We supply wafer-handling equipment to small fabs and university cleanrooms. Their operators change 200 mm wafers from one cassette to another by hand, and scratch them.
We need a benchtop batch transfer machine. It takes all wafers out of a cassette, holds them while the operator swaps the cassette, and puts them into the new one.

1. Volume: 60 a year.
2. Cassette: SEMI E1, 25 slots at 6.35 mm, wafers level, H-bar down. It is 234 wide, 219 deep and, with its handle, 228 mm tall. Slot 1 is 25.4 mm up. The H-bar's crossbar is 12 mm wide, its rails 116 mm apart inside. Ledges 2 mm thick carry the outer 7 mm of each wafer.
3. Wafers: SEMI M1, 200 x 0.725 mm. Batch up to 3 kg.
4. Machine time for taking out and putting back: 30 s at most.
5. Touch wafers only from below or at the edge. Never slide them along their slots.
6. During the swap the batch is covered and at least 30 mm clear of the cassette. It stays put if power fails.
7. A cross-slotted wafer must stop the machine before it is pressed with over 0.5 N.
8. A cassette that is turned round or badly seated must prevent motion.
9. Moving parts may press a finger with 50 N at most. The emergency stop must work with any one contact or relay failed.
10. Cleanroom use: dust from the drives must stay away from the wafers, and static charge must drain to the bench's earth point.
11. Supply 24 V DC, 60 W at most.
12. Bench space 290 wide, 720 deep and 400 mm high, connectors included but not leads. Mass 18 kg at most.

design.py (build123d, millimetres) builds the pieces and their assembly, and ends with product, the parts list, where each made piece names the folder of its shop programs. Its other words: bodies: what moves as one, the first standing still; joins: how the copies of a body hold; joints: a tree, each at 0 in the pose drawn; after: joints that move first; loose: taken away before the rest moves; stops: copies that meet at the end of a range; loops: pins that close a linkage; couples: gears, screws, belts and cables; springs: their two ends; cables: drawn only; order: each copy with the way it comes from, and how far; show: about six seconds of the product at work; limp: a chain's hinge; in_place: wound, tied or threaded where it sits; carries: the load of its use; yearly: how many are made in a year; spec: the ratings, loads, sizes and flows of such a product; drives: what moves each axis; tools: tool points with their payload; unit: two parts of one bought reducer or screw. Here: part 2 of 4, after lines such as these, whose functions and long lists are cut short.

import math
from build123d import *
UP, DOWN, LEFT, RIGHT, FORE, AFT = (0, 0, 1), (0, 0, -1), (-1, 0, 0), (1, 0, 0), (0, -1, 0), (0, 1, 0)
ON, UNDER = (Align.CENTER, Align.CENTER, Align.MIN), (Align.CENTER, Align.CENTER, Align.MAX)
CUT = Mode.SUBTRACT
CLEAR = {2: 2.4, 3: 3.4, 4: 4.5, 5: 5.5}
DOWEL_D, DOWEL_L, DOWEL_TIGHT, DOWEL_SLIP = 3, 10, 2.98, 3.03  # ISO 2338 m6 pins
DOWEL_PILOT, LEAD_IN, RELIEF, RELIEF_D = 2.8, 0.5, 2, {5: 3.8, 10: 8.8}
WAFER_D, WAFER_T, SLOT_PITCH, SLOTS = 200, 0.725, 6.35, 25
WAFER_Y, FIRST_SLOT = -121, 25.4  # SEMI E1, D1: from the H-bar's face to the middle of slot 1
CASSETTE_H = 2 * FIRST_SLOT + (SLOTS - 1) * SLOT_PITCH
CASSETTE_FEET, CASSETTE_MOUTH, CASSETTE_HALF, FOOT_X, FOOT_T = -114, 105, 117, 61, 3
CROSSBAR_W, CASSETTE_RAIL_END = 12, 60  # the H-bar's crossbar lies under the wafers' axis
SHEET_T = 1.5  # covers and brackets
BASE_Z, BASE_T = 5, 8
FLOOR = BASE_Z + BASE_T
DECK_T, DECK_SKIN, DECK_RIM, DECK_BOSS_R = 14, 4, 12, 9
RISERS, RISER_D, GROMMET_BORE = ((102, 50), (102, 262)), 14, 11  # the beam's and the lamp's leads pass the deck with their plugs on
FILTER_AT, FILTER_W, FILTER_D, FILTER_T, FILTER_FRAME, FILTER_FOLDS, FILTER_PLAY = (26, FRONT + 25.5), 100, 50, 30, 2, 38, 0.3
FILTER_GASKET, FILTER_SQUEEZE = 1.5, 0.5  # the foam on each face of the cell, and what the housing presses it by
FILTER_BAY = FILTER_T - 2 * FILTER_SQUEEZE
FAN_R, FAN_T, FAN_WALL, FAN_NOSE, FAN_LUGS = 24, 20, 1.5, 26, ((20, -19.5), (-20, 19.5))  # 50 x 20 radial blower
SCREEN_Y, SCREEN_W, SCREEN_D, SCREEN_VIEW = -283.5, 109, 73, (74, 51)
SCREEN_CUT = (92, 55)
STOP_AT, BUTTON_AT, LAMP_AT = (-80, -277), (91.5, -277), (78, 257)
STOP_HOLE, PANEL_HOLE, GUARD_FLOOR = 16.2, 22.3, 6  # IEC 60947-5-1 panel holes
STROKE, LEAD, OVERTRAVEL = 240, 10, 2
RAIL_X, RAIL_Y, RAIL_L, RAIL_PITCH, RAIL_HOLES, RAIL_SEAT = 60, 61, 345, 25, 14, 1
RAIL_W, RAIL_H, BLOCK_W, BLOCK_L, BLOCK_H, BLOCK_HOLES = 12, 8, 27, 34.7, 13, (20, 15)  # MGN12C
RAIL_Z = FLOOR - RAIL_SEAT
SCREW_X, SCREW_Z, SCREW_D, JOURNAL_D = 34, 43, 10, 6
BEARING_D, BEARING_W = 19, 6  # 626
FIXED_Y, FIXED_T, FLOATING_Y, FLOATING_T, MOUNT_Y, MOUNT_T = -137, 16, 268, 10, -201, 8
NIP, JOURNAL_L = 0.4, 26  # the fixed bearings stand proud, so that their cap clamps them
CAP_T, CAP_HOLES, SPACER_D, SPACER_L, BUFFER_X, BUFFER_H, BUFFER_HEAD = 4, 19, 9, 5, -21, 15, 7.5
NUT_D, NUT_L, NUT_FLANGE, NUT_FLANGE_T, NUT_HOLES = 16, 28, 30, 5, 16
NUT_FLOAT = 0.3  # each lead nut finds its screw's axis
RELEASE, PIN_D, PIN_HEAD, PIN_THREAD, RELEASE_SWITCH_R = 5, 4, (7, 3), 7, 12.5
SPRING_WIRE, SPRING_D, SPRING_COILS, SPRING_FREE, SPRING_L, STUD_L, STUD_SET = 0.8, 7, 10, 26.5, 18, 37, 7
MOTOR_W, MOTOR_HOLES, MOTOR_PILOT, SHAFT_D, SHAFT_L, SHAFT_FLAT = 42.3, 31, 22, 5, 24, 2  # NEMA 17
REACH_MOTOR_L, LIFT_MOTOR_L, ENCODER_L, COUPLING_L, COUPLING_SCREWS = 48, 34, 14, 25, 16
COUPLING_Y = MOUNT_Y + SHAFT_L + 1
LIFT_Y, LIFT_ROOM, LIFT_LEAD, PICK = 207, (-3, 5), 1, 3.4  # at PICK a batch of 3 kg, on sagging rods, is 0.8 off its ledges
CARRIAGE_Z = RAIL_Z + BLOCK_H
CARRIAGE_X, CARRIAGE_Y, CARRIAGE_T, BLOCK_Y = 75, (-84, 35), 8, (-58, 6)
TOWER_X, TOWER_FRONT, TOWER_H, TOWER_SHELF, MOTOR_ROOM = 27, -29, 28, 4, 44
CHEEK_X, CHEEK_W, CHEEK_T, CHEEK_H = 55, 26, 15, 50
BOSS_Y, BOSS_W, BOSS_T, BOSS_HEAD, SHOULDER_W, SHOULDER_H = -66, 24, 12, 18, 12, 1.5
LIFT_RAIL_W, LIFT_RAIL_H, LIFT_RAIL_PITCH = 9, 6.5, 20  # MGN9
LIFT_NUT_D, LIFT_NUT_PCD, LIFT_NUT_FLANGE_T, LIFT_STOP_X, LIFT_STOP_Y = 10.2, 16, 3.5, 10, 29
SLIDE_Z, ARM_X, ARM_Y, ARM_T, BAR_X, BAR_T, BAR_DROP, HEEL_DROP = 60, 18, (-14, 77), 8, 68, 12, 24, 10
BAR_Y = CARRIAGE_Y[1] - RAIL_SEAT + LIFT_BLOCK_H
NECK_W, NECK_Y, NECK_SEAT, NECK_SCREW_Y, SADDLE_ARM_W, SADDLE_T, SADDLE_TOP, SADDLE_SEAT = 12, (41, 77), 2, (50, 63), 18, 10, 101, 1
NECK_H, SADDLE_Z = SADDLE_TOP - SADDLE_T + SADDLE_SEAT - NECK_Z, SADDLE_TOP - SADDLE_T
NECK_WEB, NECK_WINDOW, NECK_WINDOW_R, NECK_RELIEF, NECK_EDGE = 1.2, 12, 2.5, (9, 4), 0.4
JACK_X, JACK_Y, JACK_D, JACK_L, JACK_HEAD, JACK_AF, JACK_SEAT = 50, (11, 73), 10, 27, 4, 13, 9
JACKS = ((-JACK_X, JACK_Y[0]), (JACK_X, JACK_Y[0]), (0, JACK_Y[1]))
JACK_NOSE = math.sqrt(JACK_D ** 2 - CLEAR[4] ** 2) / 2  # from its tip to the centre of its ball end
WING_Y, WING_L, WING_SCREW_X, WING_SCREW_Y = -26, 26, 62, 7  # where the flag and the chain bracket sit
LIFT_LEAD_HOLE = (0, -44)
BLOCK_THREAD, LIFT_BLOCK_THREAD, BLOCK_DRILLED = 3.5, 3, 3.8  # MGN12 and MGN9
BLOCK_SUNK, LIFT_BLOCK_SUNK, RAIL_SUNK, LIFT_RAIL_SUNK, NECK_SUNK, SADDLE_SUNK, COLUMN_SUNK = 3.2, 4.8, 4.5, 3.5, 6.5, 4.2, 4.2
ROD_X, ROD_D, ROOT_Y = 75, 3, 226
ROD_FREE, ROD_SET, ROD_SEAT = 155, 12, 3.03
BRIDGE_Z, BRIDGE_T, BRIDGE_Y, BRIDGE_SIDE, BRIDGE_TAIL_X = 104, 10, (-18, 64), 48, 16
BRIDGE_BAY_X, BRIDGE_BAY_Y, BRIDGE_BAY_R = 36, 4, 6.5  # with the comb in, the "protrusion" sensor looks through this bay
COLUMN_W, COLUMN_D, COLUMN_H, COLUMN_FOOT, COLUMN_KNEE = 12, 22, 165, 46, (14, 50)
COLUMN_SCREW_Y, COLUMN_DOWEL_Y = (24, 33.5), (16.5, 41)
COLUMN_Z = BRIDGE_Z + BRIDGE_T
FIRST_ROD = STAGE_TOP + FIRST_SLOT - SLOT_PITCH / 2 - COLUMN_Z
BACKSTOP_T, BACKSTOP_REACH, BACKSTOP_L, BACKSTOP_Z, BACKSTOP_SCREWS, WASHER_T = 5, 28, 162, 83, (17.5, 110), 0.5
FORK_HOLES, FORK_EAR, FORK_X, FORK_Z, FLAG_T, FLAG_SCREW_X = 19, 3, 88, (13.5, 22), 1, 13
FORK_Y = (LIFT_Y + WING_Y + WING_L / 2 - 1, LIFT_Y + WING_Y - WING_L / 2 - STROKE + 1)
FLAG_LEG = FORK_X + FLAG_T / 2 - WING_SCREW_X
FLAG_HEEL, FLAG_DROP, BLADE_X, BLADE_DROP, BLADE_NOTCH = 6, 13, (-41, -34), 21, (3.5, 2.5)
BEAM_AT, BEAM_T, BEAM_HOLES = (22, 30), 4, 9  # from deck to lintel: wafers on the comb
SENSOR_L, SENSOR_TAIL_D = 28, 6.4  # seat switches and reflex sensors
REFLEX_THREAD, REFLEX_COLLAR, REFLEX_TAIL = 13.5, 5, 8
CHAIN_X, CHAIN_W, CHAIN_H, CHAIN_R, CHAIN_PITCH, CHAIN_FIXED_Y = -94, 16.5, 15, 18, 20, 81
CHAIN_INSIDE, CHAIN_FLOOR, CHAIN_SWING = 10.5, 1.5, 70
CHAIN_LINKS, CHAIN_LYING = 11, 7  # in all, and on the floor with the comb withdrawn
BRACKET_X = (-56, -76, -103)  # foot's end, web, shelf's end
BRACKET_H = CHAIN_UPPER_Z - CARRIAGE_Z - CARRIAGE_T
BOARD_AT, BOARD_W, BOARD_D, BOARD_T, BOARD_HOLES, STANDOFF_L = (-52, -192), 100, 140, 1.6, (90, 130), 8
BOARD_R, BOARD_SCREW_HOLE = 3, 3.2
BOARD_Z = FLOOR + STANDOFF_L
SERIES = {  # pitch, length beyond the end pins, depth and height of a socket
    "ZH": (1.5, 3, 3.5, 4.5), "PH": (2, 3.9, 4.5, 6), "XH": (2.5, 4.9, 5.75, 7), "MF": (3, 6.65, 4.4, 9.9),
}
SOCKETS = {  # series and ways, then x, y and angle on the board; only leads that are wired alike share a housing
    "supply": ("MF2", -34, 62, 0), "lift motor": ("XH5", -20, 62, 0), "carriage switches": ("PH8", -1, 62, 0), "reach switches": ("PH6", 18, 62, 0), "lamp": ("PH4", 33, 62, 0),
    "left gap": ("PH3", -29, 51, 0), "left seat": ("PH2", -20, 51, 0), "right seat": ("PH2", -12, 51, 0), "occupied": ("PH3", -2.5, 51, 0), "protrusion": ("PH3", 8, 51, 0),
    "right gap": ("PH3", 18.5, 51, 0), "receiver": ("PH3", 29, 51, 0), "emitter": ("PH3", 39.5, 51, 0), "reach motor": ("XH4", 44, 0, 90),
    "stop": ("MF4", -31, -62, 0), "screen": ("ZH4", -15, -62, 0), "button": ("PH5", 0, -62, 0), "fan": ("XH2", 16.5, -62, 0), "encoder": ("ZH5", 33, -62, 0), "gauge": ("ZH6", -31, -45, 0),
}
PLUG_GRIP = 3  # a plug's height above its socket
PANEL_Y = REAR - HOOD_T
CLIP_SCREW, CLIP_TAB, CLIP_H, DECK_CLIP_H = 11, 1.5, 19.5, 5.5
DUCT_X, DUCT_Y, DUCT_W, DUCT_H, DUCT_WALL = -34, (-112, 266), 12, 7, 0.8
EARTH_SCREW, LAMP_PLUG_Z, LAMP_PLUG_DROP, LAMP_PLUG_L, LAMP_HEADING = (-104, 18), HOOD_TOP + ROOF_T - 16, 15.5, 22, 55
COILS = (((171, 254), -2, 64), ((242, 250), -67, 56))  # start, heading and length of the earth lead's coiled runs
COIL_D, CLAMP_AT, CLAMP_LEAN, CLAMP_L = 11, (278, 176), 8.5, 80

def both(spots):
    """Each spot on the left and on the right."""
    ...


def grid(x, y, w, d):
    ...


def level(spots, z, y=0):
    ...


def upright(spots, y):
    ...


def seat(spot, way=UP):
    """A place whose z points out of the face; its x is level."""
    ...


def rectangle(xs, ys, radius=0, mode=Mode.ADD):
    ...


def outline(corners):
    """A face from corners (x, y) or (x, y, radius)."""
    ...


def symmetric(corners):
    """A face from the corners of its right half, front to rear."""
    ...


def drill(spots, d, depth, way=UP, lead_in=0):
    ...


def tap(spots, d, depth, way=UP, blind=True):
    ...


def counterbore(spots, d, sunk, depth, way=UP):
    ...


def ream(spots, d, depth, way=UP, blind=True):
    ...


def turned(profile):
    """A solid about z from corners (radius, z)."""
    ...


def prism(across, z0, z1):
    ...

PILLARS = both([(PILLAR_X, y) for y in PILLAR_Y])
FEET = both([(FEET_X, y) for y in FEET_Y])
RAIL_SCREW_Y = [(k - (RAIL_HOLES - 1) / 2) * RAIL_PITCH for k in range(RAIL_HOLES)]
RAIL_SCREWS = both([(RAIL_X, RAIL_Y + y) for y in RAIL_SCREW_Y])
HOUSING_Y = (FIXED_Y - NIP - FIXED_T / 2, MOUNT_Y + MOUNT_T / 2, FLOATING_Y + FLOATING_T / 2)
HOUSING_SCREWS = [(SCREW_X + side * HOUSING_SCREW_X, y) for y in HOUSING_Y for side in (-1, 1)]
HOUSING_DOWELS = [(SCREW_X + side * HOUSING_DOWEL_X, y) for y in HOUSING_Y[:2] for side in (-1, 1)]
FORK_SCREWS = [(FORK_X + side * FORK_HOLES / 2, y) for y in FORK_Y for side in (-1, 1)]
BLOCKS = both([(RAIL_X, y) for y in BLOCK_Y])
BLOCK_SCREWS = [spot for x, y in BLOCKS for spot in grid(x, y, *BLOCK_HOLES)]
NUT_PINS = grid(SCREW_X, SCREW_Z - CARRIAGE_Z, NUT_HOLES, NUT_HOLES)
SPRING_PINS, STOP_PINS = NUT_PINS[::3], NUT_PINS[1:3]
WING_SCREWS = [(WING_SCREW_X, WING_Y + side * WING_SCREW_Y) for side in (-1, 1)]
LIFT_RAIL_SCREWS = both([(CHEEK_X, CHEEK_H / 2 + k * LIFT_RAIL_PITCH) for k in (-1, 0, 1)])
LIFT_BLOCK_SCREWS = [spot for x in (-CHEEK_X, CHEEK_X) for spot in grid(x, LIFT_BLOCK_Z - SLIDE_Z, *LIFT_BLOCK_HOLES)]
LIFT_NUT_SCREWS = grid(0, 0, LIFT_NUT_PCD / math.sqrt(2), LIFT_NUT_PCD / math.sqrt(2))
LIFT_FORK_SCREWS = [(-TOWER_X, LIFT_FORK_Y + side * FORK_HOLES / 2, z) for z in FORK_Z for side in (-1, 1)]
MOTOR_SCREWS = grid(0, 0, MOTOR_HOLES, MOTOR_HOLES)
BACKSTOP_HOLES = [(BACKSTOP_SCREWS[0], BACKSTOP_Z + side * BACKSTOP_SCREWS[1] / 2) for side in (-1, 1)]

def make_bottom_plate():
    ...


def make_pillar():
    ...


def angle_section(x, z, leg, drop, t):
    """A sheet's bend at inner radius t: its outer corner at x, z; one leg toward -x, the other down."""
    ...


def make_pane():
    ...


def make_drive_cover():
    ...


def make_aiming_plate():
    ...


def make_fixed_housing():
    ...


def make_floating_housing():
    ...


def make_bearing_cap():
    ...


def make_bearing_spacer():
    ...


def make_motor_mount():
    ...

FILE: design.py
def make_carriage():
    """A plate on the four blocks, with a boss for the reach nut, a tower for the lift motor and two cheeks for the lift rails."""
    front, rear = CARRIAGE_Y
    axis = SCREW_Z - CARRIAGE_Z
    with BuildPart() as part:
        extrude(symmetric([(CARRIAGE_X, front, 6), (CARRIAGE_X, rear, 4)]), CARRIAGE_T, dir=UP)
        extrude(symmetric([(TOWER_X, TOWER_FRONT, 1), (TOWER_X, rear)]), TOWER_H, dir=UP)
        with BuildSketch():
            with Locations(*both([(CHEEK_X, rear - CHEEK_T / 2)])):
                Rectangle(CHEEK_W, CHEEK_T)
        extrude(amount=CHEEK_H)
        with BuildSketch():
            with Locations((SCREW_X, BOSS_Y + BOSS_T / 2)):
                Rectangle(BOSS_W, BOSS_T)
        extrude(amount=axis + BOSS_HEAD)
        with BuildSketch():  # room for the nut's flange and its springs
            rectangle((SCREW_X - BOSS_W / 2, SCREW_X + BOSS_W / 2), (front, BOSS_Y))
        extrude(amount=CARRIAGE_T, mode=CUT)
        with BuildSketch():  # the left blocks lie against this shoulder
            rectangle((BLOCK_W / 2 - RAIL_X, BLOCK_W / 2 - RAIL_X + SHOULDER_W), (BLOCK_Y[0] - BLOCK_L / 2, BLOCK_Y[1] + BLOCK_L / 2), 2)
        extrude(amount=-SHOULDER_H)
        with BuildSketch():
            RectangleRounded(MOTOR_ROOM, MOTOR_ROOM, 5.5)
        extrude(amount=TOWER_H - TOWER_SHELF, mode=CUT)
        with BuildSketch():
            with Locations(*both([(CHEEK_X, rear)])):
                Rectangle(LIFT_RAIL_W + 0.04, 2 * RAIL_SEAT)
        extrude(amount=CHEEK_H, mode=CUT)
        drill([(0, 0, TOWER_H - TOWER_SHELF)], MOTOR_PILOT + 0.05, TOWER_SHELF, DOWN, LEAD_IN)
        drill(level(MOTOR_SCREWS, TOWER_H), CLEAR[3], TOWER_SHELF)
        counterbore(level(BLOCK_SCREWS, CARRIAGE_T), 3, BLOCK_SUNK, CARRIAGE_T)
        tap(level(both(WING_SCREWS), CARRIAGE_T), 3, CARRIAGE_T, blind=False)
        drill(level([LIFT_LEAD_HOLE], CARRIAGE_T), 16, CARRIAGE_T, lead_in=LEAD_IN)
        tap([(LIFT_STOP_X, LIFT_STOP_Y, TOWER_H)], 4, 14)
        drill([(SCREW_X, BOSS_Y, axis)], NUT_D + NUT_FLOAT, BOSS_T, FORE, LEAD_IN)
        tap(upright(NUT_PINS, BOSS_Y), 3, 8.5, FORE)
        tap([(SCREW_X, BOSS_Y, axis + RELEASE_SWITCH_R)], 5, BOSS_T, FORE, blind=False)
        tap(upright(LIFT_RAIL_SCREWS, rear - RAIL_SEAT), 3, 8.5, AFT)
        tap(LIFT_FORK_SCREWS[::2], 3, 6, LEFT)
        tap(LIFT_FORK_SCREWS[1::2], 3, TOWER_X - MOTOR_ROOM / 2, LEFT, blind=False)
    return part.part


def make_lift_slide():
    """A bar on the two lift blocks, with an arm for the lift nut and a heel under the comb's neck."""
    back = BAR_Y + BAR_T
    with BuildPart() as part:
        extrude(symmetric([(ARM_X, ARM_Y[0]), (ARM_X, BAR_Y, 5.5), (BAR_X, BAR_Y), (BAR_X, back), (ARM_X, back, 5.5), (ARM_X, ARM_Y[1], 3)]), ARM_T, dir=UP)
        extrude(symmetric([(BAR_X, BAR_Y), (BAR_X, back), (ARM_X, back, 5.5), (ARM_X, ARM_Y[1], 3)]), HEEL_DROP, dir=DOWN)
        extrude(symmetric([(BAR_X, BAR_Y), (BAR_X, back)]), BAR_DROP, dir=DOWN)
        with BuildSketch(Plane.XZ.offset(-BAR_Y)):  # clears the reach screw
            rectangle((SCREW_X - 7, SCREW_X + 7), (-BAR_DROP, SCREW_Z + 11 - SLIDE_Z))
        extrude(amount=-BAR_T, mode=CUT)
        with BuildSketch(Plane.XY.offset(ARM_T)):
            rectangle((-NECK_W / 2 - 0.02, NECK_W / 2 + 0.02), (NECK_Y[0] - 5, 2 * NECK_Y[1]), 4.5)
        extrude(amount=-NECK_SEAT, mode=CUT)
        drill([(0, 0, 0)], LIFT_NUT_D + NUT_FLOAT, ARM_T, DOWN, 0.2)
        drill(level(LIFT_NUT_SCREWS, ARM_T), CLEAR[3], ARM_T)
        drill([(LIFT_STOP_X, LIFT_STOP_Y, ARM_T)], 5, ARM_T)
        tap([(-LIFT_STOP_X, LIFT_STOP_Y, ARM_T)], 4, ARM_T, blind=False)
        counterbore([(0, y, -BAR_DROP) for y in NECK_SCREW_Y], 4, BAR_DROP - HEEL_DROP + NECK_SUNK, BAR_DROP + ARM_T, DOWN)
        counterbore(upright(LIFT_BLOCK_SCREWS, back), 3, LIFT_BLOCK_SUNK, BAR_T, AFT)
        tap(both([(FLAG_SCREW_X, ARM_Y[0], ARM_T / 2)]), 3, 6.5, FORE)
    return part.part


def make_release_spring():
    return make_ring(SPRING_D - 2 * SPRING_WIRE, SPRING_D, SPRING_L)


def make_neck():
    """Rises through the deck's slot. Its window leaves two webs, which keep the comb level and bend with a push along the reach; its top falls away under the rear locking screw."""
    (front, rear), (run, fall) = NECK_Y, NECK_RELIEF
    with BuildPart() as part:
        extrude(Plane.YZ * outline([(front, 0), (rear, 0), (rear, NECK_H - fall), (rear - run, NECK_H), (front, NECK_H)]), NECK_W / 2, both=True)
        chamfer(part.edges().group_by(Axis.X)[0] + part.edges().group_by(Axis.X)[-1], NECK_EDGE)
        with BuildSketch(Plane.YZ):
            with Locations(((front + rear) / 2, NECK_H / 2)):
                RectangleRounded(rear - front - 2 * NECK_WEB, NECK_WINDOW, NECK_WINDOW_R)
        extrude(amount=NECK_W / 2, both=True, mode=CUT)
        tap([(0, y, NECK_H) for y in NECK_SCREW_Y], 4, NECK_H, blind=False)
    return part.part


def make_saddle():
    """Sits on the neck and reaches forward under the comb, with a cone for each levelling screw."""
    inner, outer, tip = JACK_X - SADDLE_ARM_W / 2, JACK_X + SADDLE_ARM_W / 2, JACK_Y[0] - 8
    with BuildPart() as part:
        extrude(symmetric([(inner, NECK_Y[0], 8.5), (inner, tip, 6), (outer, tip, 6), (outer, NECK_Y[0] + 17, 4), (BRIDGE_TAIL_X, NECK_Y[1] + 4, 4)]), SADDLE_T, dir=UP)
        with BuildSketch():
            rectangle((-NECK_W / 2 - 0.02, NECK_W / 2 + 0.02), (0, 2 * NECK_Y[1]))
        extrude(amount=SADDLE_SEAT, mode=CUT)
        counterbore([(0, y, SADDLE_T) for y in NECK_SCREW_Y], 4, SADDLE_SUNK, SADDLE_T)
        tap(level(JACKS, SADDLE_T), 4, SADDLE_T, blind=False)
        drill(level(JACKS, SADDLE_T), 4, JACK_SEAT / 2, lead_in=(JACK_SEAT - 4) / 2)
    return part.part


def make_levelling_screw():
    """Hollow: its ball end stands in the saddle's cone, the bridge hangs on its fine thread, a nut jams that thread, and a screw through it holds it down."""
    neck, r = JACK_L - JACK_HEAD, JACK_D / 2
    with BuildPart() as part:
        with BuildSketch(Plane.XZ):
            with BuildLine():
                Polyline((r, JACK_NOSE), (r, neck - RELIEF), (RELIEF_D[JACK_D] / 2, neck - RELIEF), (RELIEF_D[JACK_D] / 2, neck), (0, neck), (0, 0), (CLEAR[4] / 2, 0))
                RadiusArc((CLEAR[4] / 2, 0), (r, JACK_NOSE), -r)
            make_face()
        revolve(axis=Axis.Z)
        add(prism(JACK_AF, neck, JACK_L))
        drill([(0, 0, JACK_L)], CLEAR[4], JACK_L)
    return part.part


def make_bridge():
    half = ROD_X + COLUMN_W / 2
    with BuildPart() as part:
        bay = [(BRIDGE_BAY_X, BRIDGE_BAY_Y, BRIDGE_BAY_R), (BRIDGE_BAY_X, BRIDGE_Y[0], 3)]
        extrude(symmetric([*bay, (half, BRIDGE_Y[0], 15), (half, BRIDGE_SIDE, 2), (BRIDGE_TAIL_X, BRIDGE_Y[1], 10)]), BRIDGE_T, dir=UP)
        tap(level(JACKS, BRIDGE_T, LIFT_Y - ROOT_Y), JACK_D, BRIDGE_T, blind=False)
        counterbore(both([(ROD_X, y, 0) for y in COLUMN_SCREW_Y]), 4, COLUMN_SUNK, BRIDGE_T, DOWN)
        ream(both([(ROD_X, y, BRIDGE_T) for y in COLUMN_DOWEL_Y]), DOWEL_TIGHT, 5)
    return part.part


def make_column():
    """All 25 rod seats are reamed from its sole, so that no error adds up."""
    with BuildPart() as part:
        side = outline([(0, 0), (COLUMN_FOOT, 0), (COLUMN_FOOT, COLUMN_KNEE[0], 5), (COLUMN_D, COLUMN_KNEE[1], 20), (COLUMN_D, COLUMN_H, 4), (0, COLUMN_H)])
        extrude(Plane.YZ * side, COLUMN_W / 2, both=True)
        ream([(0, 0, FIRST_ROD + k * SLOT_PITCH) for k in range(SLOTS)], ROD_SEAT, ROD_SET, FORE)
        tap([(0, y, 0) for y in COLUMN_SCREW_Y], 4, 8, DOWN)
        ream([(0, y, 0) for y in COLUMN_DOWEL_Y], DOWEL_SLIP, 6, DOWN)
        tap([(COLUMN_W / 2, y, z) for y, z in BACKSTOP_HOLES], 3, COLUMN_W, RIGHT, blind=False)
    return part.part


def make_backstop():
    """Stands just behind the wafers' edges; its slots set the gap."""
    with BuildPart() as part:
        with BuildSketch():
            rectangle((-BACKSTOP_REACH, COLUMN_D + 3), (-BACKSTOP_L / 2, BACKSTOP_L / 2), 3)
            with Locations(*[(y, z - BACKSTOP_Z) for y, z in BACKSTOP_HOLES]):
                SlotOverall(7, 3.6, mode=CUT)
        extrude(amount=BACKSTOP_T / 2, both=True)
    return part.part


def make_reach_flag():
    with BuildPart() as part:
        extrude(Plane.XZ * angle_section(FLAG_LEG, FLAG_T, FLAG_LEG + FLAG_HEEL, FLAG_DROP + FLAG_T, FLAG_T), WING_L / 2, both=True)
        drill([(0, side * WING_SCREW_Y, FLAG_T) for side in (-1, 1)], CLEAR[3], FLAG_T)
    return part.part


def make_lift_flag():
    """Its tip dips into the lower switch at home; its notch clears the upper one when the wafers are lifted."""
    (outer, inner), (rise, gap), end = BLADE_X, BLADE_NOTCH, FLAG_SCREW_X + 5
    with BuildPart() as part:
        with BuildSketch():
            add(outline([(end, 0), (end, ARM_T), (outer - 4, ARM_T, 3), (outer - 4, -BLADE_DROP), (inner, -BLADE_DROP), (inner, 0, 1)]))
            rectangle((outer + 1, inner), (rise - BLADE_DROP, rise + gap - BLADE_DROP), mode=CUT)
            with Locations(*both([(FLAG_SCREW_X, ARM_T / 2)])):
                Circle(CLEAR[3] / 2, mode=CUT)
        extrude(amount=FLAG_T)
    return part.part


def make_chain_bracket():
    (foot, web, end), top, t = BRACKET_X, BRACKET_H, SHEET_T
    with BuildPart() as part:
        side = outline([(foot, 0), (foot, t), (web + t, t, t), (web + t, top, 2 * t), (end, top), (end, top - t), (web, top - t, t), (web, 0, 2 * t)])
        extrude(Plane.XZ * side, WING_L / 2, both=True)
        drill([(-WING_SCREW_X, side * WING_SCREW_Y, t) for side in (-1, 1)], CLEAR[3], t)
        drill([(CHAIN_X, 0, top)], CLEAR[3], t)
    return part.part


def make_controller_board():
    with BuildPart() as part:
        with BuildSketch():
            RectangleRounded(BOARD_W, BOARD_D, BOARD_R)
            with GridLocations(*BOARD_HOLES, 2, 2):
                Circle(BOARD_SCREW_HOLE / 2, mode=CUT)
        extrude(amount=BOARD_T)
    return part.part


# Bought: fasteners
def make_cap_screw(d, length):
    head, key = {2: (3.8, 1.5), 3: (5.5, 2.5), 4: (7, 3), 5: (8.5, 4)}[d]
    with BuildPart() as part:
        add(turned([(0, -length), (0.38 * d, -length), (d / 2, 0.12 * d - length), (d / 2, 0), (head / 2, 0), (head / 2, 0.9 * d), (head / 2 - 0.1 * d, d), (0, d)]))
        add(prism(key, 0.45 * d, d), mode=CUT)
    return part.part


def make_button_screw(length):
    with BuildPart() as part:
        with BuildSketch(Plane.XZ):
            with BuildLine():
                Polyline((1.15, 1.65), (0, 1.65), (0, -length), (1.15, -length), (1.5, 0.36 - length), (1.5, 0), (2.85, 0), (2.85, 0.25))
                RadiusArc((2.85, 0.25), (1.15, 1.65), -3.2)
            make_face()
        revolve(axis=Axis.Z)
        add(prism(2, 0.6, 1.65), mode=CUT)
    return part.part


def make_countersunk_screw(d, length):
    with BuildPart() as part:
        add(turned([(0, -length), (0.4 * d, -length), (d / 2, 0.1 * d - length), (d / 2, -0.62 * d), (1.12 * d, 0), (0, 0)]))
        add(prism({3: 2, 4: 2.5, 5: 3}[d], -0.44 * d, 0), mode=CUT)
    return part.part


def make_set_screw(d, length):
    with BuildPart() as part:
        add(turned([(0, -length), (0.38 * d, -length), (d / 2, 0.12 * d - length), (d / 2, 0), (0, 0)]))
        add(prism(d / 2, -0.39 * length, 0), mode=CUT)
    return part.part


def make_shoulder_screw(length):
    """ISO 7379, from the face that its shoulder seats on."""
    d, height = PIN_HEAD
    with BuildPart() as part:
        add(turned([(0, -PIN_THREAD), (1.15, -PIN_THREAD), (1.5, 0.36 - PIN_THREAD), (1.5, 0), (PIN_D / 2, 0), (PIN_D / 2, length), (d / 2, length), (d / 2, length + height), (0, length + height)]))
        add(prism(2, length + 1, length + height), mode=CUT)
    return part.part


def make_nut(d, across, height):
    with BuildPart() as part:
        add(prism(across, 0, height))
        edge = 0.045 * across
        add(turned([(d / 2, 0), (across / 2, 0), (0.58 * across, edge), (0.58 * across, height - edge), (across / 2, height), (d / 2, height)]), mode=Mode.INTERSECT)
    return part.part


def make_lock_nut(d, across, steel, height):
    """With a nylon insert."""
    with BuildPart() as part:
        add(make_nut(d, across, steel))
        add(turned([(d / 2, steel), (0.47 * across, steel), (0.4 * across, height), (d / 2, height)]))
    return part.part


def make_spring_screw():
    return turned([(0, -STUD_L), (1.15, -STUD_L), (1.5, 0.36 - STUD_L), (1.5, 0), (0, 0)])


def make_o_ring(bore, cord):
    with BuildPart() as part:
        Torus((bore + cord) / 2, cord / 2)
    return part.part


def make_ring(bore, outside, height):
    with BuildPart() as part:
        Cylinder(outside / 2, height, align=ON)
        Cylinder(bore / 2, height, align=ON, mode=CUT)
    return part.part


def make_dowel():
    r = DOWEL_D / 2
    return turned([(0, 0), (r - 0.3, 0), (r, 0.3), (r, DOWEL_L - 0.3), (r - 0.3, DOWEL_L), (0, DOWEL_L)])


def make_clinch_nut():
    return turned([(1.5, -0.9), (2.1, -0.9), (2.1, 0), (3.15, 0), (3.15, 1.5), (1.5, 1.5)])


def make_e_clip():
    with BuildPart() as part:
        with BuildSketch():
            Circle(5.5)
            Circle(2.5, mode=CUT)
            Polygon((0, 0), (6, -3.6), (6, 3.6), align=None, mode=CUT)
            rectangle((0, 6), (-2.05, 2.05), mode=CUT)
        extrude(amount=0.7)
    return part.part


def make_foot():
    return turned([(0, -BASE_Z), (9, -BASE_Z, 1.5), (10, 0), (3, 0), (3, BASE_T), (0, BASE_T)])


def make_standoff():
    with BuildPart() as part:
        add(prism(5.5, 0, STANDOFF_L))
        Cylinder(1.5, STANDOFF_L + 6, align=ON)
        drill([(0, 0, 0)], 3, 6, DOWN)
    return part.part


def make_buffer():
    with BuildPart() as part:
        add(turned([(0, -25), (2.5, -25), (2.5, 0), (4, 0), (4, BUFFER_HEAD, 1), (0, BUFFER_HEAD)]))
        add(prism(2.5, -25, -22), mode=CUT)
    return part.part


# Bought: guides, screws and motors
def rail_section(w, h, play=0.0):
    """A profile rail, with a ball groove in each flank."""
    x, top = w / 2 + play, h + play
    return symmetric([(x, 0), (x, h - 3.6 + play), (x - 0.9, h - 3 + play), (x - 0.9, h - 2 - play), (x, h - 1.4 - play), (x, top)])


def make_rail(w, h, length, holes, sunk):
    with BuildPart() as part:
        extrude(Plane.XZ * rail_section(w, h), length / 2, both=True)
        drill([(0, y, h) for y in holes], 3.5, h)
        drill([(0, y, h) for y in holes], 6, sunk)
    return part.part


def make_block(w, length, height, holes, rail, gap):
    """A steel body between two end caps with wipers."""
    with BuildPart() as part:
        with Locations((0, 0, gap)):
            Box(w, length - 12, height - gap, align=ON)
            Box(w - 0.6, length, height - gap - 0.4, align=ON)
        extrude(Plane.XZ * rail_section(*rail, 0.04), length, both=True, mode=CUT)
        drill(level(grid(0, 0, *holes), height), 3, BLOCK_DRILLED)
    return part.part


def make_reach_screw():
    """From the shoulder at the fixed bearings, along z."""
    far, r, j = FLOATING_Y + 2 - FIXED_Y, SCREW_D / 2, JOURNAL_D / 2
    tip, groove = COUPLING_Y + 1 - FIXED_Y, far + BEARING_W
    with BuildPart() as part:
        add(turned([(0, tip), (2.2, tip), (SHAFT_D / 2, tip + 0.3), (SHAFT_D / 2, -JOURNAL_L - 0.5), (j, -JOURNAL_L), (j, 0), (r, 0), (r, far), (j, far), (j, groove), (2.5, groove), (2.5, groove + 0.75),
                    (j, groove + 0.75), (j, groove + 2.5), (2.5, groove + 3), (0, groove + 3)]))
        with Locations((0, -SHAFT_FLAT - 1, tip)):
            Box(SHAFT_D, 2, 11, align=ON, mode=CUT)
    return part.part


def make_reach_nut():
    with BuildPart() as part:
        add(turned([(SCREW_D / 2 + 0.04, -NUT_FLANGE_T), (NUT_FLANGE / 2, -NUT_FLANGE_T), (NUT_FLANGE / 2, 0), (NUT_D / 2, 0), (NUT_D / 2, BOSS_T + 2), (NUT_D / 2 - 1, BOSS_T + 2),
                    (NUT_D / 2 - 1, NUT_L - 4), (NUT_D / 2 - 0.2, NUT_L - 4), (NUT_D / 2 - 0.2, NUT_L), (SCREW_D / 2 + 0.04, NUT_L)]))
        drill(level(grid(0, 0, NUT_HOLES, NUT_HOLES), 0), PIN_D + 0.2, NUT_FLANGE_T)
    return part.part


def make_lift_nut():
    with BuildPart() as part:
        add(turned([(4.04, -LIFT_NUT_FLANGE_T), (11, -LIFT_NUT_FLANGE_T), (11, 0), (LIFT_NUT_D / 2, 0), (LIFT_NUT_D / 2, 10), (4.04, 10)]))
        drill(level(LIFT_NUT_SCREWS, 0), 3, LIFT_NUT_FLANGE_T)
    return part.part


def make_stator(length, shaft, lead_out):
    """A 42 mm stepper's frame, below its mounting face; its leads leave by a socket on one side."""
    with BuildPart() as part:
        for z, depth, corner in ((0, 8, 4), (-8, length - 17, 6), (9 - length, 9, 4)):
            with BuildSketch(Plane.XY.offset(z)) as slab:
                Rectangle(MOTOR_W, MOTOR_W)
                chamfer(slab.vertices(), corner)
            extrude(amount=-depth)
        Cylinder(MOTOR_PILOT / 2, 2, align=ON)
        with Locations(Rot(0, 0, lead_out) * Pos(MOTOR_W / 2 + 3, 0, 4.5 - length)):
            Box(6, 16, 7)
        drill([(0, 0, 2)], shaft + 0.06, length + 2)
        drill([(0, 0, -7.95)], 26.2, length - 16.9)
        drill(level(MOTOR_SCREWS, 0), 3, 5)
    return part.part


def make_rotor(length, shaft, out):
    with BuildPart() as part:
        add(turned([(0, -length), (shaft / 2, -length), (shaft / 2, 9 - length), (13, 9 - length), (13, -8), (shaft / 2, -8), (shaft / 2, out - 0.4), (shaft / 2 - 0.4, out), (0, out)]))
        if shaft == SHAFT_D:
            with Locations((0, -SHAFT_FLAT - 1, out)):
                Box(SHAFT_D, 2, 15, align=UNDER, mode=CUT)
    return part.part


def make_encoder():
    with BuildPart() as part:
        with BuildSketch():
            Circle(15)
            rectangle((-24, 0), (-9, 9), 1)
        extrude(amount=-ENCODER_L)
        fillet(part.edges().group_by(Axis.Z)[0], 0.8)
        drill([(0, 0, 0)], 8, 3)
    return part.part


def make_coupling():
    with BuildPart() as part:
        Cylinder(9.5, COUPLING_L)
        with Locations(*[(0, 0, z) for z in (-3, 0, 3)]):
            add(make_ring(16, 20, 0.6).translate((0, 0, -0.3)), mode=CUT)
        drill([(0, 0, COUPLING_L / 2)], SHAFT_D + 0.02, COUPLING_L)
        drill([(0, -9.5, side * COUPLING_SCREWS / 2) for side in (-1, 1)], 3, 9.5, FORE)
    return part.part


def make_rod():
    return turned([(0, -ROD_SET), (ROD_D / 2, -ROD_SET), (ROD_D / 2, ROD_FREE, 1.2), (0, ROD_FREE)])


# Bought: sensors, controls and electrics
def make_fork_switch():
    with BuildPart() as part:
        with BuildSketch():
            RectangleRounded(26, 8, 2)
        extrude(amount=FORK_EAR)
        Box(13, 6, 13, align=ON)
        with Locations((0, 0, 5)):
            Box(5, 6, 8, align=ON, mode=CUT)
        drill(both([(FORK_HOLES / 2, 0, FORK_EAR)]), 3.2, FORK_EAR)
    return part.part


def make_beam_head():
    with BuildPart() as part:
        with BuildSketch():
            RectangleRounded(10, 14, 1)
        extrude(amount=BEAM_T)
        Cylinder(1.5, BEAM_T + 0.6, align=ON)
        drill([(0, side * BEAM_HOLES / 2, BEAM_T) for side in (-1, 1)], 2.2, BEAM_T)
    return part.part


def make_seat_switch():
    """Its plunger is pressed flush by the cassette's H-bar."""
    return turned([(0, 0), (1.5, 0), (1.5, -0.8), (4, -0.8), (4, -20), (SENSOR_TAIL_D / 2, -20), (SENSOR_TAIL_D / 2, -SENSOR_L), (0, -SENSOR_L)])


def make_reflex_sensor():
    """From its collar, which seats under the stage or an aiming plate and leaves its lens just below the stage's top."""
    end = -REFLEX_COLLAR - REFLEX_TAIL
    return turned([(0, REFLEX_THREAD), (4, REFLEX_THREAD), (4, 0), (5.5, 0), (5.5, -REFLEX_COLLAR), (SENSOR_TAIL_D / 2, -REFLEX_COLLAR), (SENSOR_TAIL_D / 2, end), (0, end)])


def make_potted(size):
    """A gauge or a module under its sealing coat."""
    with BuildPart() as part:
        with BuildSketch():
            RectangleRounded(*size[:2], 1)
        extrude(amount=size[2])
    return part.part


def make_release_switch():
    """Its collar seats behind the boss; its plunger is pressed flush by the reach nut's flange."""
    return turned([(0, 0), (1, 0), (1, -0.8), (2.5, -0.8), (2.5, -BOSS_T), (3.5, -BOSS_T), (3.5, -BOSS_T - 3), (2.5, -BOSS_T - 3), (2.5, -BOSS_T - 10), (0, -BOSS_T - 10)])


def make_fan():
    """Draws from above, and blows along x."""
    with BuildPart() as part:
        with BuildSketch():
            Circle(FAN_R)
            rectangle((0, FAN_NOSE), (FAN_R - FAN_T, FAN_R))
            SlotCenterPoint((0, 0), FAN_LUGS[0], 7)
            with Locations(*FAN_LUGS):
                Circle(CLEAR[3] / 2, mode=CUT)
        extrude(amount=FAN_T)
        with BuildSketch(Plane.XY.offset(FAN_WALL)):
            Circle(FAN_R - FAN_WALL)
            rectangle((0, FAN_NOSE), (FAN_R - FAN_T + FAN_WALL, FAN_R - FAN_WALL))
        extrude(amount=FAN_T - 2 * FAN_WALL, mode=CUT)
        drill([(0, 0, FAN_T)], 32, FAN_WALL)
        with BuildSketch(Plane.XY.offset(FAN_WALL)):  # hub and blades
            Circle(10)
            with PolarLocations(17, 16):
                Rectangle(5, 0.8, rotation=30)
        extrude(amount=FAN_T - 4 * FAN_WALL)
    return part.part

def make_filter():
    w, d = FILTER_W - 2 * FILTER_FRAME, FILTER_D - 2 * FILTER_FRAME
    with BuildPart() as part:
        with BuildSketch():
            Rectangle(FILTER_W, FILTER_D)
            Rectangle(w, d, mode=CUT)
        extrude(amount=FILTER_BAY)
        with BuildSketch(Plane.XY.offset(FILTER_GASKET - FILTER_SQUEEZE)):
            with GridLocations(w / FILTER_FOLDS, 0, FILTER_FOLDS, 1):
                Rectangle(1, d)
        extrude(amount=FILTER_T - 2 * FILTER_GASKET)
    return part.part


def make_screen():
    with BuildPart() as part:
        with BuildSketch():
            RectangleRounded(SCREEN_W, SCREEN_D, 4)
        extrude(amount=1.2)
        fillet(part.edges().group_by(Axis.Z)[-1], 0.6)
        with BuildSketch():
            RectangleRounded(SCREEN_CUT[0] - 1, SCREEN_CUT[1] - 1, 3.5)
        extrude(amount=-9)
        with Locations((-20, 18, -9)):
            Box(14, 6, 5, align=UNDER)
        with Locations((0, 0, 1.2)):
            Box(*SCREEN_VIEW, 3, align=UNDER, mode=CUT)
    return part.part


def make_screen_panel():
    with BuildPart() as part:
        with Locations((0, 0, 1.2)):
            Box(*SCREEN_VIEW, 3, align=UNDER)
    return part.part


def make_stop_guard():
    with BuildPart() as part:
        add(turned([(8.1, 0), (16.8, 0), (16.8, 26, 0.6), (15.2, 26, 0.6), (15.2, GUARD_FLOOR - 2.5), (11, GUARD_FLOOR), (8.1, GUARD_FLOOR)]))
        with BuildSketch(Plane.XZ):
            add(symmetric([(10.5, 9, 1.5), (10.5, 26, 2.5), (17, 26), (17, 30)]))
        extrude(amount=20, both=True, mode=CUT)
    return part.part


def make_stop_switch():
    return turned([(0, -36), (7.5, -36), (7.5, -20), (8, -20), (8, 0), (10.5, 0), (10.5, 5), (0, 5)])


def make_stop_head():
    """Three double arrows are moulded into its dome: a twist releases it."""
    with BuildPart() as part:
        with BuildSketch(Plane.XZ):
            with BuildLine():
                Polyline((0, 22.5), (0, 5), (10.5, 5), (11, 12), (14.2, 16), (14.2, 19.5))
                ThreePointArc((14.2, 19.5), (7.5, 21.7), (0, 22.5))
            make_face()
        dome = revolve(axis=Axis.Z)
        with BuildSketch(Plane.XY.offset(19), mode=Mode.PRIVATE) as arrows:
            for middle in (30, 150, 270):
                SlotArc(CenterArc((0, 0), 10, middle - 30, 60, mode=Mode.PRIVATE), 1.2)
                for side in (-1, 1):
                    add(Rot(0, 0, middle + 28 * side) * outline([(8.3, 0), (11.7, 0), (9.5, 3.5 * side)][::side]))
        add(extrude(arrows.sketch, 4, dir=UP, mode=Mode.PRIVATE).cut(Pos(0, 0, -0.3) * dome), mode=CUT)
    return part.part


def make_button():
    return turned([(0, -32), (9, -32), (9, -22), (11, -22), (11, 0), (12.7, 0), (12.7, 0.5), (10.8, 2.5), (9, 2.5), (9, 0), (7.5, 0), (7.5, 2.5), (0, 2.5)])


def make_lamp_base():
    return turned([(0, -22), (4, -22), (4, -14), (11, -14), (11, 0), (15, 0), (15, 13), (0, 13)])


def make_lamp_plug():
    """Angled: its lead leaves along x."""
    end = -LAMP_PLUG_DROP - 5
    with BuildPart() as part:
        add(turned([(4, 0), (5, 0), (5, -7.5), (4.5, -7.5), (4.5, end, 0.8), (0, end), (0, -6.5), (4, -6.5)]))
        add(seat((0, 0, -LAMP_PLUG_DROP), RIGHT) * turned([(0, 0), (3.8, 0), (3.8, 14), (2.5, LAMP_PLUG_L), (0, LAMP_PLUG_L)]))
    return part.part


def make_lamp_dome():
    return turned([(0, 13), (15, 13), (15, 32, 14.5), (0, 32)])


def socket_size(kind):
    pitch, ends, depth, height = SERIES[kind[:2]]
    return pitch * (int(kind[2:]) - 1) + ends, depth, height


def make_socket(kind):
    length, depth, height = socket_size(kind)
    with BuildPart() as part:
        Box(length, depth, height, align=ON)
        with Locations((0, 0, 2)):
            Box(length - 1.6, depth - 1.6, height, align=ON, mode=CUT)
            with Locations(*both([(length / 2 - 1.8, 0.4 - depth / 2)])):  # keyways
                Box(1.2, 1, height, align=ON, mode=CUT)
    return part.part


def make_plug(kind):
    length, depth, height = socket_size(kind)
    with BuildPart() as part:
        with Locations((0, 0, 2)):
            Box(length - 1.57, depth - 1.57, height + PLUG_GRIP - 2, align=ON)
            with Locations(*both([(length / 2 - 1.8, 0.55 - depth / 2)])):
                Box(1, 0.6, height - 2, align=ON)
        with Locations((0, 0, height + PLUG_GRIP)):
            Box(length - 0.1, depth - 0.1, 1, align=UNDER)
    return part.part


def make_rocker():
    with BuildPart() as part:
        Box(21, 15, 2, align=ON)
        Box(19, 12.7, 11, align=UNDER)
        with Locations(*both([(3.5, 0)])):
            Box(0.8, 4.8, 17.1, align=UNDER)
        extrude(Plane.XZ * outline([(-8, 2), (8.3, 2), (8.3, 5), (-8, 2.6)]), 5, both=True)
    return part.part


def make_inlet():
    return turned([(0, -13), (3.25, -13), (3.25, -8), (4, -8), (4, 0), (5, 0), (5, 2), (2.8, 2), (2.8, -7), (1, -7), (1, 0), (0, 0)])


def make_fuse_holder():
    return turned([(0, -26), (4.5, -26), (4.5, -10), (6, -10), (6, 0), (7.5, 0), (7.5, 2), (5.5, 2), (5.5, 8, 1), (0, 8)])


def make_earth_post():
    return turned([(0, -10), (2, -10), (2, 0), (5, 0), (5, 12, 1), (2, 12), (2, 3), (0, 3)])


def make_cable_clip(height):
    """Open at the top: leads snap in after it is screwed down."""
    with BuildPart() as part:
        with BuildSketch(Plane.XZ):
            add(outline([(CLIP_SCREW + 4, 0), (CLIP_SCREW + 4, CLIP_TAB), (5.5, CLIP_TAB), (5.5, height, 3), (-5.5, height, 3), (-5.5, 0)]))
            rectangle((-4, 4), (1, height - 1.5), 0.5, CUT)
            rectangle((-0.8, 0.8), (height - 2.5, height), mode=CUT)
        extrude(amount=4, both=True)
        drill([(CLIP_SCREW, 0, CLIP_TAB)], CLEAR[3], CLIP_TAB)
    return part.part


def make_cable_duct():
    with BuildPart() as part:
        with BuildSketch(Plane.XZ):
            rectangle((-DUCT_W / 2, DUCT_W / 2), (0, DUCT_H), 0.5)
            rectangle((DUCT_WALL - DUCT_W / 2, DUCT_W / 2 - DUCT_WALL), (DUCT_WALL, DUCT_H - DUCT_WALL), mode=CUT)
        extrude(amount=DUCT_Y[0] - DUCT_Y[1])
    return part.part


def make_lead_holder():
    with BuildPart() as part:
        with BuildSketch(Plane.XZ):
            add(symmetric([(5, 0), (5, 5.5, 1.5)]))
            rectangle((-3.5, 3.5), (0.8, 4.3), 0.5, CUT)
            rectangle((-0.5, 0.5), (3, 6), mode=CUT)
        extrude(amount=4, both=True)
    return part.part


def make_grommet():
    r, bore = RISER_D / 2 + 0.2, GROMMET_BORE / 2
    return turned([(bore, -DECK_SKIN - 1.5), (r - 0.5, -DECK_SKIN - 1.5), (r, -DECK_SKIN - 0.5), (r, 0), (r + 1, 0), (r + 1, 1, 0.4), (bore, 1, 0.4)])


def make_chain_link():
    """From its hinge at the origin to the next along y: narrow cheeks with pins in front, wide ones with eyes behind."""
    r, inner, middle = CHAIN_H / 2, CHAIN_INSIDE / 2, CHAIN_INSIDE / 2 + 1.5
    with BuildPart() as part:
        for x0, x1, y in ((inner, middle - 0.1, 0), (middle + 0.1, CHAIN_W / 2, CHAIN_PITCH)):
            with BuildSketch(Plane.YZ.offset(x0)):
                with Locations(((y + CHAIN_PITCH / 2) / 2, 0)):
                    SlotCenterToCenter(CHAIN_PITCH / 2, CHAIN_H - 0.2)
                rectangle((CHAIN_PITCH / 2 + math.copysign(2, CHAIN_PITCH / 2 - y), CHAIN_PITCH - y), (-r, r), mode=CUT)
                with Locations((CHAIN_PITCH, 0)):
                    Circle(2.1, mode=CUT)
            extrude(amount=x1 - x0)
        with BuildSketch(Plane.YZ.offset(middle - 0.1)):
            Circle(2)
        extrude(amount=1.5)
        with BuildSketch(Plane.XZ.offset(-CHAIN_PITCH / 2)):
            rectangle((0, CHAIN_W / 2), (-r, r))
            rectangle((0, inner), (CHAIN_FLOOR - r, r - CHAIN_FLOOR), mode=CUT)
        extrude(amount=2, both=True)
        mirror(about=Plane.YZ)
    return part.part


def make_chain_end():
    """A link with a floor, to be screwed down."""
    with BuildPart() as part:
        add(make_chain_link())
        with BuildSketch(Plane.XY.offset(-CHAIN_H / 2)):
            rectangle((-CHAIN_INSIDE / 2, CHAIN_INSIDE / 2), (-5, CHAIN_PITCH + 5))
            with Locations((0, 0), (0, CHAIN_PITCH)):
                Circle(CLEAR[3] / 2, mode=CUT)
        extrude(amount=CHAIN_FLOOR)
    return part.part


def make_coil(length):
    """A close-wound run of the earth lead, along z."""
    wire, r = 2.8, COIL_D / 2
    with BuildPart() as part:
        with BuildSketch(Plane.XZ):
            with Locations(*[(r - wire / 2, wire / 2 + k * (wire - 0.3)) for k in range(int((length - 0.3) / (wire - 0.3)))]):
                Circle(wire / 2)
        revolve(axis=Axis.Z)
    return part.part


def make_earth_clamp():
    """A crocodile clip, nose down."""
    with BuildPart() as part:
        extrude(Plane.XZ * outline([(-1, 0), (1, 0), (3.5, 20), (3, 43), (-3, 43), (-3, 24), (-8, 33), (-9.5, 32), (-3.5, 16)]), 3, both=True)
    return part.part


def make_earth_plug():
    return turned([(0, 43), (3.8, 43), (3.8, 62), (2.4, CLAMP_L), (0, CLAMP_L)])


# The user's cassette and wafers, about the wafers' axis
def make_wafer():
    with BuildPart() as part:
        with BuildSketch():
            Circle(WAFER_D / 2)
            with Locations((0, WAFER_D / 2)):
                Rectangle(1.4, 1.4, rotation=45, mode=CUT)
        extrude(amount=WAFER_T / 2, both=True)
    return part.part


def make_cassette():
    mouth, top, r = CASSETTE_MOUTH, CASSETTE_H, WAFER_D / 2 + 0.6
    ledge, low, high = FIRST_SLOT - WAFER_T / 2, 21, 187
    rim = [(FOOT_X, -89), (80, -80), (108, -52, 45), (108, mouth - 4)]
    shoulder = [(FOOT_X, -80), (92, -52, 35), (94, 12), (97, mouth - 4)]
    with BuildPart() as half:
        with BuildSketch(mode=Mode.PRIVATE) as slat:
            add(outline([*rim, (FOOT_X, mouth - 4)]))
            Circle(93, mode=CUT)
            rectangle((0, 93), (0, mouth), mode=CUT)
        extrude([Pos(0, 0, ledge + k * SLOT_PITCH) * slat.face() for k in range(1, SLOTS)], 2, dir=DOWN)
        extrude(Pos(0, 0, low) * slat.face(), ledge - low, dir=UP)
        extrude(Pos(0, 0, high) * slat.face(), high - ledge - SLOTS * SLOT_PITCH + 2, dir=DOWN)
        with BuildSketch(Plane.XY.offset(low)):  # the slots' floor, ribs and the wafer stop
            rectangle((r + 1, r + 2.5), (-17, mouth - 4))
            for ys in ((-17, -5), (27, 30), (62, 65), (95, 98)):
                rectangle((r + 1, 108), ys)
            add(outline([(FOOT_X, -89), (80, -80), (74, -66), (FOOT_X, -78)]))
            Circle(r, mode=CUT)
        extrude(amount=high - low)
        with BuildSketch(mode=Mode.PRIVATE) as wall:
            add(outline([*shoulder, *[(x - 2.5, y + 2 * (y < 0), *rest) for x, y, *rest in reversed(shoulder)]]))
        extrude(Pos(0, 0, high - 1) * wall.sketch, 22, dir=UP)
        extrude(Pos(0, 0, 13) * wall.sketch, low - 12, dir=UP)
        for z, height in ((high + 1, 11.5), (low - 6, 6)):  # windows in the shoulders
            with Locations((90, -46, z)):
                Box(30, 38, height, align=ON, mode=CUT)
        with BuildSketch(Plane.XY.offset(high)):  # seam and rib on the upper shoulder
            rectangle((93, 94.6), (11.5, 12.5))
            rectangle((96, 98.2), (mouth - 8, mouth - 4))
        extrude(amount=top - high)
        with BuildSketch(Plane.XY.offset(high)):  # the seam runs on across the ledge
            rectangle((94, 108), (1.5, 2.5))
        extrude(amount=0.4)
        with BuildSketch(Plane.XY.offset(38)):  # bead at the flange's root
            rectangle((107, 109.5), (mouth - 6.5, mouth - 4))
        extrude(amount=high - 38)
        with BuildSketch(Plane.XZ.offset(-mouth)):  # mouth flange
            add(outline([(93, 13), (104, 13), (CASSETTE_HALF - 3, 29), (CASSETTE_HALF, 35), (CASSETTE_HALF, 189), (106, top + 6), (93, top + 6)]))
            rectangle((0, r + 1), (ledge, high - 2), mode=CUT)
            with Locations((104, top - 4)):
                SlotOverall(8, 5, mode=CUT)
        extrude(amount=4)
        with Locations((110, mouth - 4, 36)):  # lug on the flange
            Box(10, 7, 2, align=(Align.CENTER, Align.MAX, Align.MIN))
        with BuildSketch(Plane.YZ.offset(FOOT_X)):  # foot, with its notch, running on as the H-bar's rail
            add(outline([(CASSETTE_FEET, 0), (CASSETTE_RAIL_END, 0), (CASSETTE_RAIL_END, 14), (-68, 14), (-83, low), (-83, high), (-78, high), (-78, top), (CASSETTE_FEET, top)]))
            add(outline([(CASSETTE_FEET, 100), (CASSETTE_FEET + 6, 105), (CASSETTE_FEET, 110)]), mode=CUT)
        extrude(amount=-FOOT_T)
        with BuildSketch(Plane.YZ.offset(FOOT_X)):  # bead along the rail
            rectangle((CASSETTE_FEET, CASSETTE_RAIL_END), (0, 4))
        extrude(amount=0.6)
        drill([(FOOT_X - FOOT_T, CASSETTE_FEET + 20, z) for z in (25, 70, 125, 178)], 6, 0.3, LEFT)  # ejector marks
        with BuildSketch():  # H-bar
            rectangle((0, FOOT_X), (-CROSSBAR_W / 2, CROSSBAR_W / 2))
        extrude(amount=10)
        with BuildSketch(Plane.XY.offset(11)):
            rectangle((FOOT_X - FOOT_T, 94), (-CROSSBAR_W / 2, CASSETTE_RAIL_END))
        extrude(amount=3)
        with BuildPart(mode=Mode.PRIVATE) as roof:  # the end wall rises toward its edges
            extrude(Plane.XZ * outline([(0, top - 3), (62, top - 3), (110, top + 3.5), (110, top + 6.5), (62, top), (0, top)]), 130, both=True)
            extrude(outline([(0, -96), (FOOT_X, -96), *shoulder[:3], (103, 14), (106, mouth), (82, mouth), (66, 76, 12), (0, 76)]), 2 * top, dir=UP, mode=Mode.INTERSECT)
        add(roof.part)
        extrude(Plane.XZ * outline([(0, top), (62, top), (110, top + 6.5), (110, top + 20), (0, top + 20)]), 130, both=True, mode=CUT)
        with BuildPart(mode=Mode.PRIVATE) as handle:
            extrude(Plane.XZ * outline([(0, top), (1.3, top), (1.3, top + 22.5, 2), (37.5, top + 22.5, 2), (48.5, top), (51.5, top), (39.5, top + 25, 4), (0, top + 25)]), 100, both=True)
            extrude(Plane.YZ * outline([(27, top), (66, top), (60, top + 25), (42, top + 25)]), 100, both=True, mode=Mode.INTERSECT)
        add(handle.part)
    with BuildPart() as part:
        add(half.part)
        mirror(about=Plane.YZ)
        with BuildSketch(Plane.XZ.offset(95)):
            with Locations((0, top - 7.5)):
                Circle(5.5)
                Circle(3, mode=CUT)
        extrude(amount=-16)
    return part.part


def place(piece, spots, way=UP, on=Location()):
    return [on * seat(spot, way) * piece for spot in spots]


def socket_place(name):
    _, x, y, angle = SOCKETS[name]
    return Pos(BOARD_AT[0] + x, BOARD_AT[1] + y, BOARD_Z + BOARD_T) * Rot(0, 0, angle)


def leads_of(kind):
    return [name for name in SOCKETS if SOCKETS[name][0] == kind]


def on_board(make, kind):
    piece = make(kind)
    return [socket_place(name) * piece for name in leads_of(kind)]


def on_panel(spot, depth=0.0):
    return spot[0], PANEL_Y - depth, FLOOR + spot[1]


CARRIAGE, SLIDE = Pos(0, LIFT_Y, CARRIAGE_Z), Pos(0, LIFT_Y, SLIDE_Z)
LIFT_MOTOR_Z = CARRIAGE_Z + TOWER_H - TOWER_SHELF
COIL_PLACES = [Pos(*start, COIL_D / 2) * Rot(0, 0, heading) * Rot(0, 90, 0) for start, heading, _ in COILS]
CLAMP_PLACE = Pos(*CLAMP_AT, 0.2) * Rot(0, CLAMP_LEAN, 0)
NUT_Y = LIFT_Y + BOSS_Y
LAMP_PLUG_PLACE = Pos(*LAMP_AT, LAMP_PLUG_Z) * Rot(0, 0, LAMP_HEADING)
CHEEK_FRONT = LIFT_Y + CARRIAGE_Y[1] - CHEEK_T


def chain_angles(reach=0):
    """The angle at each hinge of the cable chain: its bend rolls on by half a link for each link's length of reach."""
    steps = round(reach / CHAIN_PITCH)
    a = math.degrees(math.asin(CHAIN_R / CHAIN_PITCH - steps % 2 / 2))
    bend = [a, 90 - a, 90 - a, a] if steps % 2 else [a, 180 - 2 * a, a]
    return ([0] * (CHAIN_LYING - (steps + 1) // 2) + bend + [0] * CHAIN_LINKS)[:CHAIN_LINKS]


LINKS = []
here = Pos(CHAIN_X, CHAIN_FIXED_Y + CHAIN_PITCH, FLOOR + CHAIN_H / 2)
for angle in chain_angles():
    LINKS.append(here := here * Rot(angle, 0, 0))
    here = here * Pos(0, CHAIN_PITCH, 0)
CHAIN_TIP = here.position

if __name__ == "__main__":
    m2x8 = make_cap_screw(2, 8)
    m3x6, m3x8, m3x10, m3x12 = (make_cap_screw(3, length) for length in (6, 8, 10, 12))
    m4x12, m4x16, m4x25, m4x35 = (make_cap_screw(4, length) for length in (12, 16, 25, 35))
    button_screw, dowel, fork, beam_head, chain_end = make_button_screw(8), make_dowel(), make_fork_switch(), make_beam_head(), make_chain_end()
    inner_ring, outer_ring = make_ring(JOURNAL_D, 10.2, BEARING_W), make_ring(10.8, BEARING_D, BEARING_W)
    bearings = upright([(SCREW_X, SCREW_Z)], FIXED_Y - BEARING_W) + upright([(SCREW_X, SCREW_Z)], FIXED_Y - 2 * BEARING_W) + upright([(SCREW_X, SCREW_Z)], FLOATING_Y + 2)
    buffers = [((SCREW_X + BUFFER_X, LIFT_Y + CARRIAGE_Y[0] - STROKE - OVERTRAVEL - BUFFER_HEAD, FLOOR + BUFFER_H), AFT),
               ((SCREW_X + BUFFER_X, LIFT_Y + CARRIAGE_Y[1] + OVERTRAVEL + BUFFER_HEAD, FLOOR + BUFFER_H), FORE)]
    buffer, buffer_nut, stop_nut = make_buffer(), make_nut(5, 8, 2.5), make_nut(4, 7, 2)
    clip, deck_clip, cover, pane, lift_rail_y = make_cable_clip(CLIP_H), make_cable_clip(DECK_CLIP_H), make_drive_cover(), make_pane(), CARRIAGE_Y[1] - RAIL_SEAT
    aiming_plate, m3_washer, short_button_screw, spring_end = make_aiming_plate(), make_ring(3.2, 7, WASHER_T), make_button_screw(5), BOSS_Y - NUT_FLANGE_T - SPRING_L
    on_screw = lambda y: seat((SCREW_X, y, SCREW_Z), AFT)
    rods = both([(ROD_X, ROOT_Y, COLUMN_Z + FIRST_ROD + k * SLOT_PITCH) for k in range(SLOTS)])
    backstop_x = ROD_X - COLUMN_W / 2 - BACKSTOP_T
    link = make_chain_link()
    m3_nut, m22_nut, holder = make_nut(3, 5.5, 2.4), make_nut(22, 25, 3), make_lead_holder()
    backstop_seats = [seat((-way[0] * backstop_x, ROOT_Y + y, COLUMN_Z + z), way) for way in (RIGHT, LEFT) for y, z in BACKSTOP_HOLES]

    assembly = Compound(children=[
        Pos(0, 0, BASE_Z) * make_bottom_plate(),  # Bottom plate-1
        *place(make_foot(), level(FEET, BASE_Z)),  # Foot
        *place(make_pillar(), level(PILLARS, FLOOR)),  # Pillar
        *place(make_countersunk_screw(5, 16), level(PILLARS, BASE_Z), DOWN),  # Pillar screw
        *place(make_rail(RAIL_W, RAIL_H, RAIL_L, RAIL_SCREW_Y, RAIL_SUNK), both([(RAIL_X, RAIL_Y, RAIL_Z)])),  # Reach rail
        *place(m3x10, level(RAIL_SCREWS, RAIL_Z + RAIL_H - RAIL_SUNK)),  # Rail screw
        *place(make_block(BLOCK_W, BLOCK_L, BLOCK_H, BLOCK_HOLES, (RAIL_W, RAIL_H), 3), level(BLOCKS, RAIL_Z, LIFT_Y)),  # Reach block
        Pos(SCREW_X, HOUSING_Y[0], FLOOR) * make_fixed_housing(),  # Fixed housing-1
        Pos(SCREW_X, HOUSING_Y[1], FLOOR) * make_motor_mount(),  # Motor mount-1
        Pos(SCREW_X, HOUSING_Y[2], FLOOR) * make_floating_housing(),  # Floating housing-1
        *place(make_countersunk_screw(4, 16), level(HOUSING_SCREWS, BASE_Z), DOWN),  # Housing screw
        *place(dowel, level(HOUSING_DOWELS, FLOOR - 5)),  # Housing dowel
        *place(outer_ring, bearings, AFT),  # Bearing outer ring
        *place(inner_ring, bearings, AFT),  # Bearing inner ring
        on_screw(FIXED_Y) * make_bearing_cap(),  # Bearing cap-1
        *place(make_countersunk_screw(3, 10), upright(grid(SCREW_X, SCREW_Z, CAP_HOLES, CAP_HOLES), FIXED_Y + CAP_T), AFT),  # Cap screw
        on_screw(FIXED_Y) * make_reach_screw(),  # Reach screw-1
        on_screw(FIXED_Y - 2 * BEARING_W - SPACER_L) * make_bearing_spacer(),  # Bearing spacer-1
        seat((SCREW_X, FIXED_Y - 2 * BEARING_W - SPACER_L, SCREW_Z), FORE) * make_lock_nut(JOURNAL_D, 10, 5.2, 7),  # Bearing nut-1
        on_screw(FLOATING_Y + 2 + BEARING_W) * make_e_clip(),  # E-clip-1
        on_screw(COUPLING_Y) * make_coupling(),  # Coupling-1
        *place(make_set_screw(3, 6), [(SCREW_X, COUPLING_Y + side * COUPLING_SCREWS / 2, SCREW_Z + SHAFT_FLAT + 6) for side in (-1, 1)]),  # Coupling screw
        on_screw(MOUNT_Y) * make_stator(REACH_MOTOR_L, SHAFT_D, 180),  # Reach stator-1
        on_screw(MOUNT_Y) * make_rotor(REACH_MOTOR_L, SHAFT_D, SHAFT_L),  # Reach rotor-1
        on_screw(MOUNT_Y - REACH_MOTOR_L) * make_encoder(),  # Reach encoder-1
        *place(m3x12, upright(grid(SCREW_X, SCREW_Z, MOTOR_HOLES, MOTOR_HOLES), MOUNT_Y + MOUNT_T), AFT),  # Reach motor screw
        *[seat(*where) * buffer for where in buffers],  # Buffer
        seat((SCREW_X + BUFFER_X, FIXED_Y - NIP, FLOOR + BUFFER_H), AFT) * buffer_nut,  # Buffer nut-1
        seat((SCREW_X + BUFFER_X, FLOATING_Y, FLOOR + BUFFER_H), FORE) * buffer_nut,  # Buffer nut-2
        *place(fork, [(FORK_X, y, FLOOR) for y in FORK_Y]),  # Reach switch
        *place(m3x8, level(FORK_SCREWS, FLOOR + FORK_EAR)),  # Reach switch screw

        CARRIAGE * make_carriage(),  # Carriage-1
        *place(m3x8, level(BLOCK_SCREWS, CARRIAGE_T - BLOCK_SUNK), on=CARRIAGE),  # Block screw
        on_screw(NUT_Y) * make_reach_nut(),  # Reach nut-1
        *place(make_shoulder_screw(NUT_FLANGE_T + RELEASE), upright(STOP_PINS, BOSS_Y), FORE, CARRIAGE),  # Reach nut screw
        *place(make_spring_screw(), upright(SPRING_PINS, BOSS_Y + STUD_SET - STUD_L), FORE, CARRIAGE),  # Spring screw
        *place(make_release_spring(), upright(SPRING_PINS, BOSS_Y - NUT_FLANGE_T), FORE, CARRIAGE),  # Release spring
        *place(m3_washer, upright(SPRING_PINS, spring_end), FORE, CARRIAGE),  # Spring washer
        *place(make_lock_nut(3, 5.5, 2.4, 4), upright(SPRING_PINS, spring_end - WASHER_T), FORE, CARRIAGE),  # Spring nut
        seat((SCREW_X, NUT_Y, SCREW_Z + RELEASE_SWITCH_R), FORE) * make_release_switch(),  # Release switch-1
        CARRIAGE * Pos(WING_SCREW_X, WING_Y, CARRIAGE_T) * make_reach_flag(),  # Reach flag-1
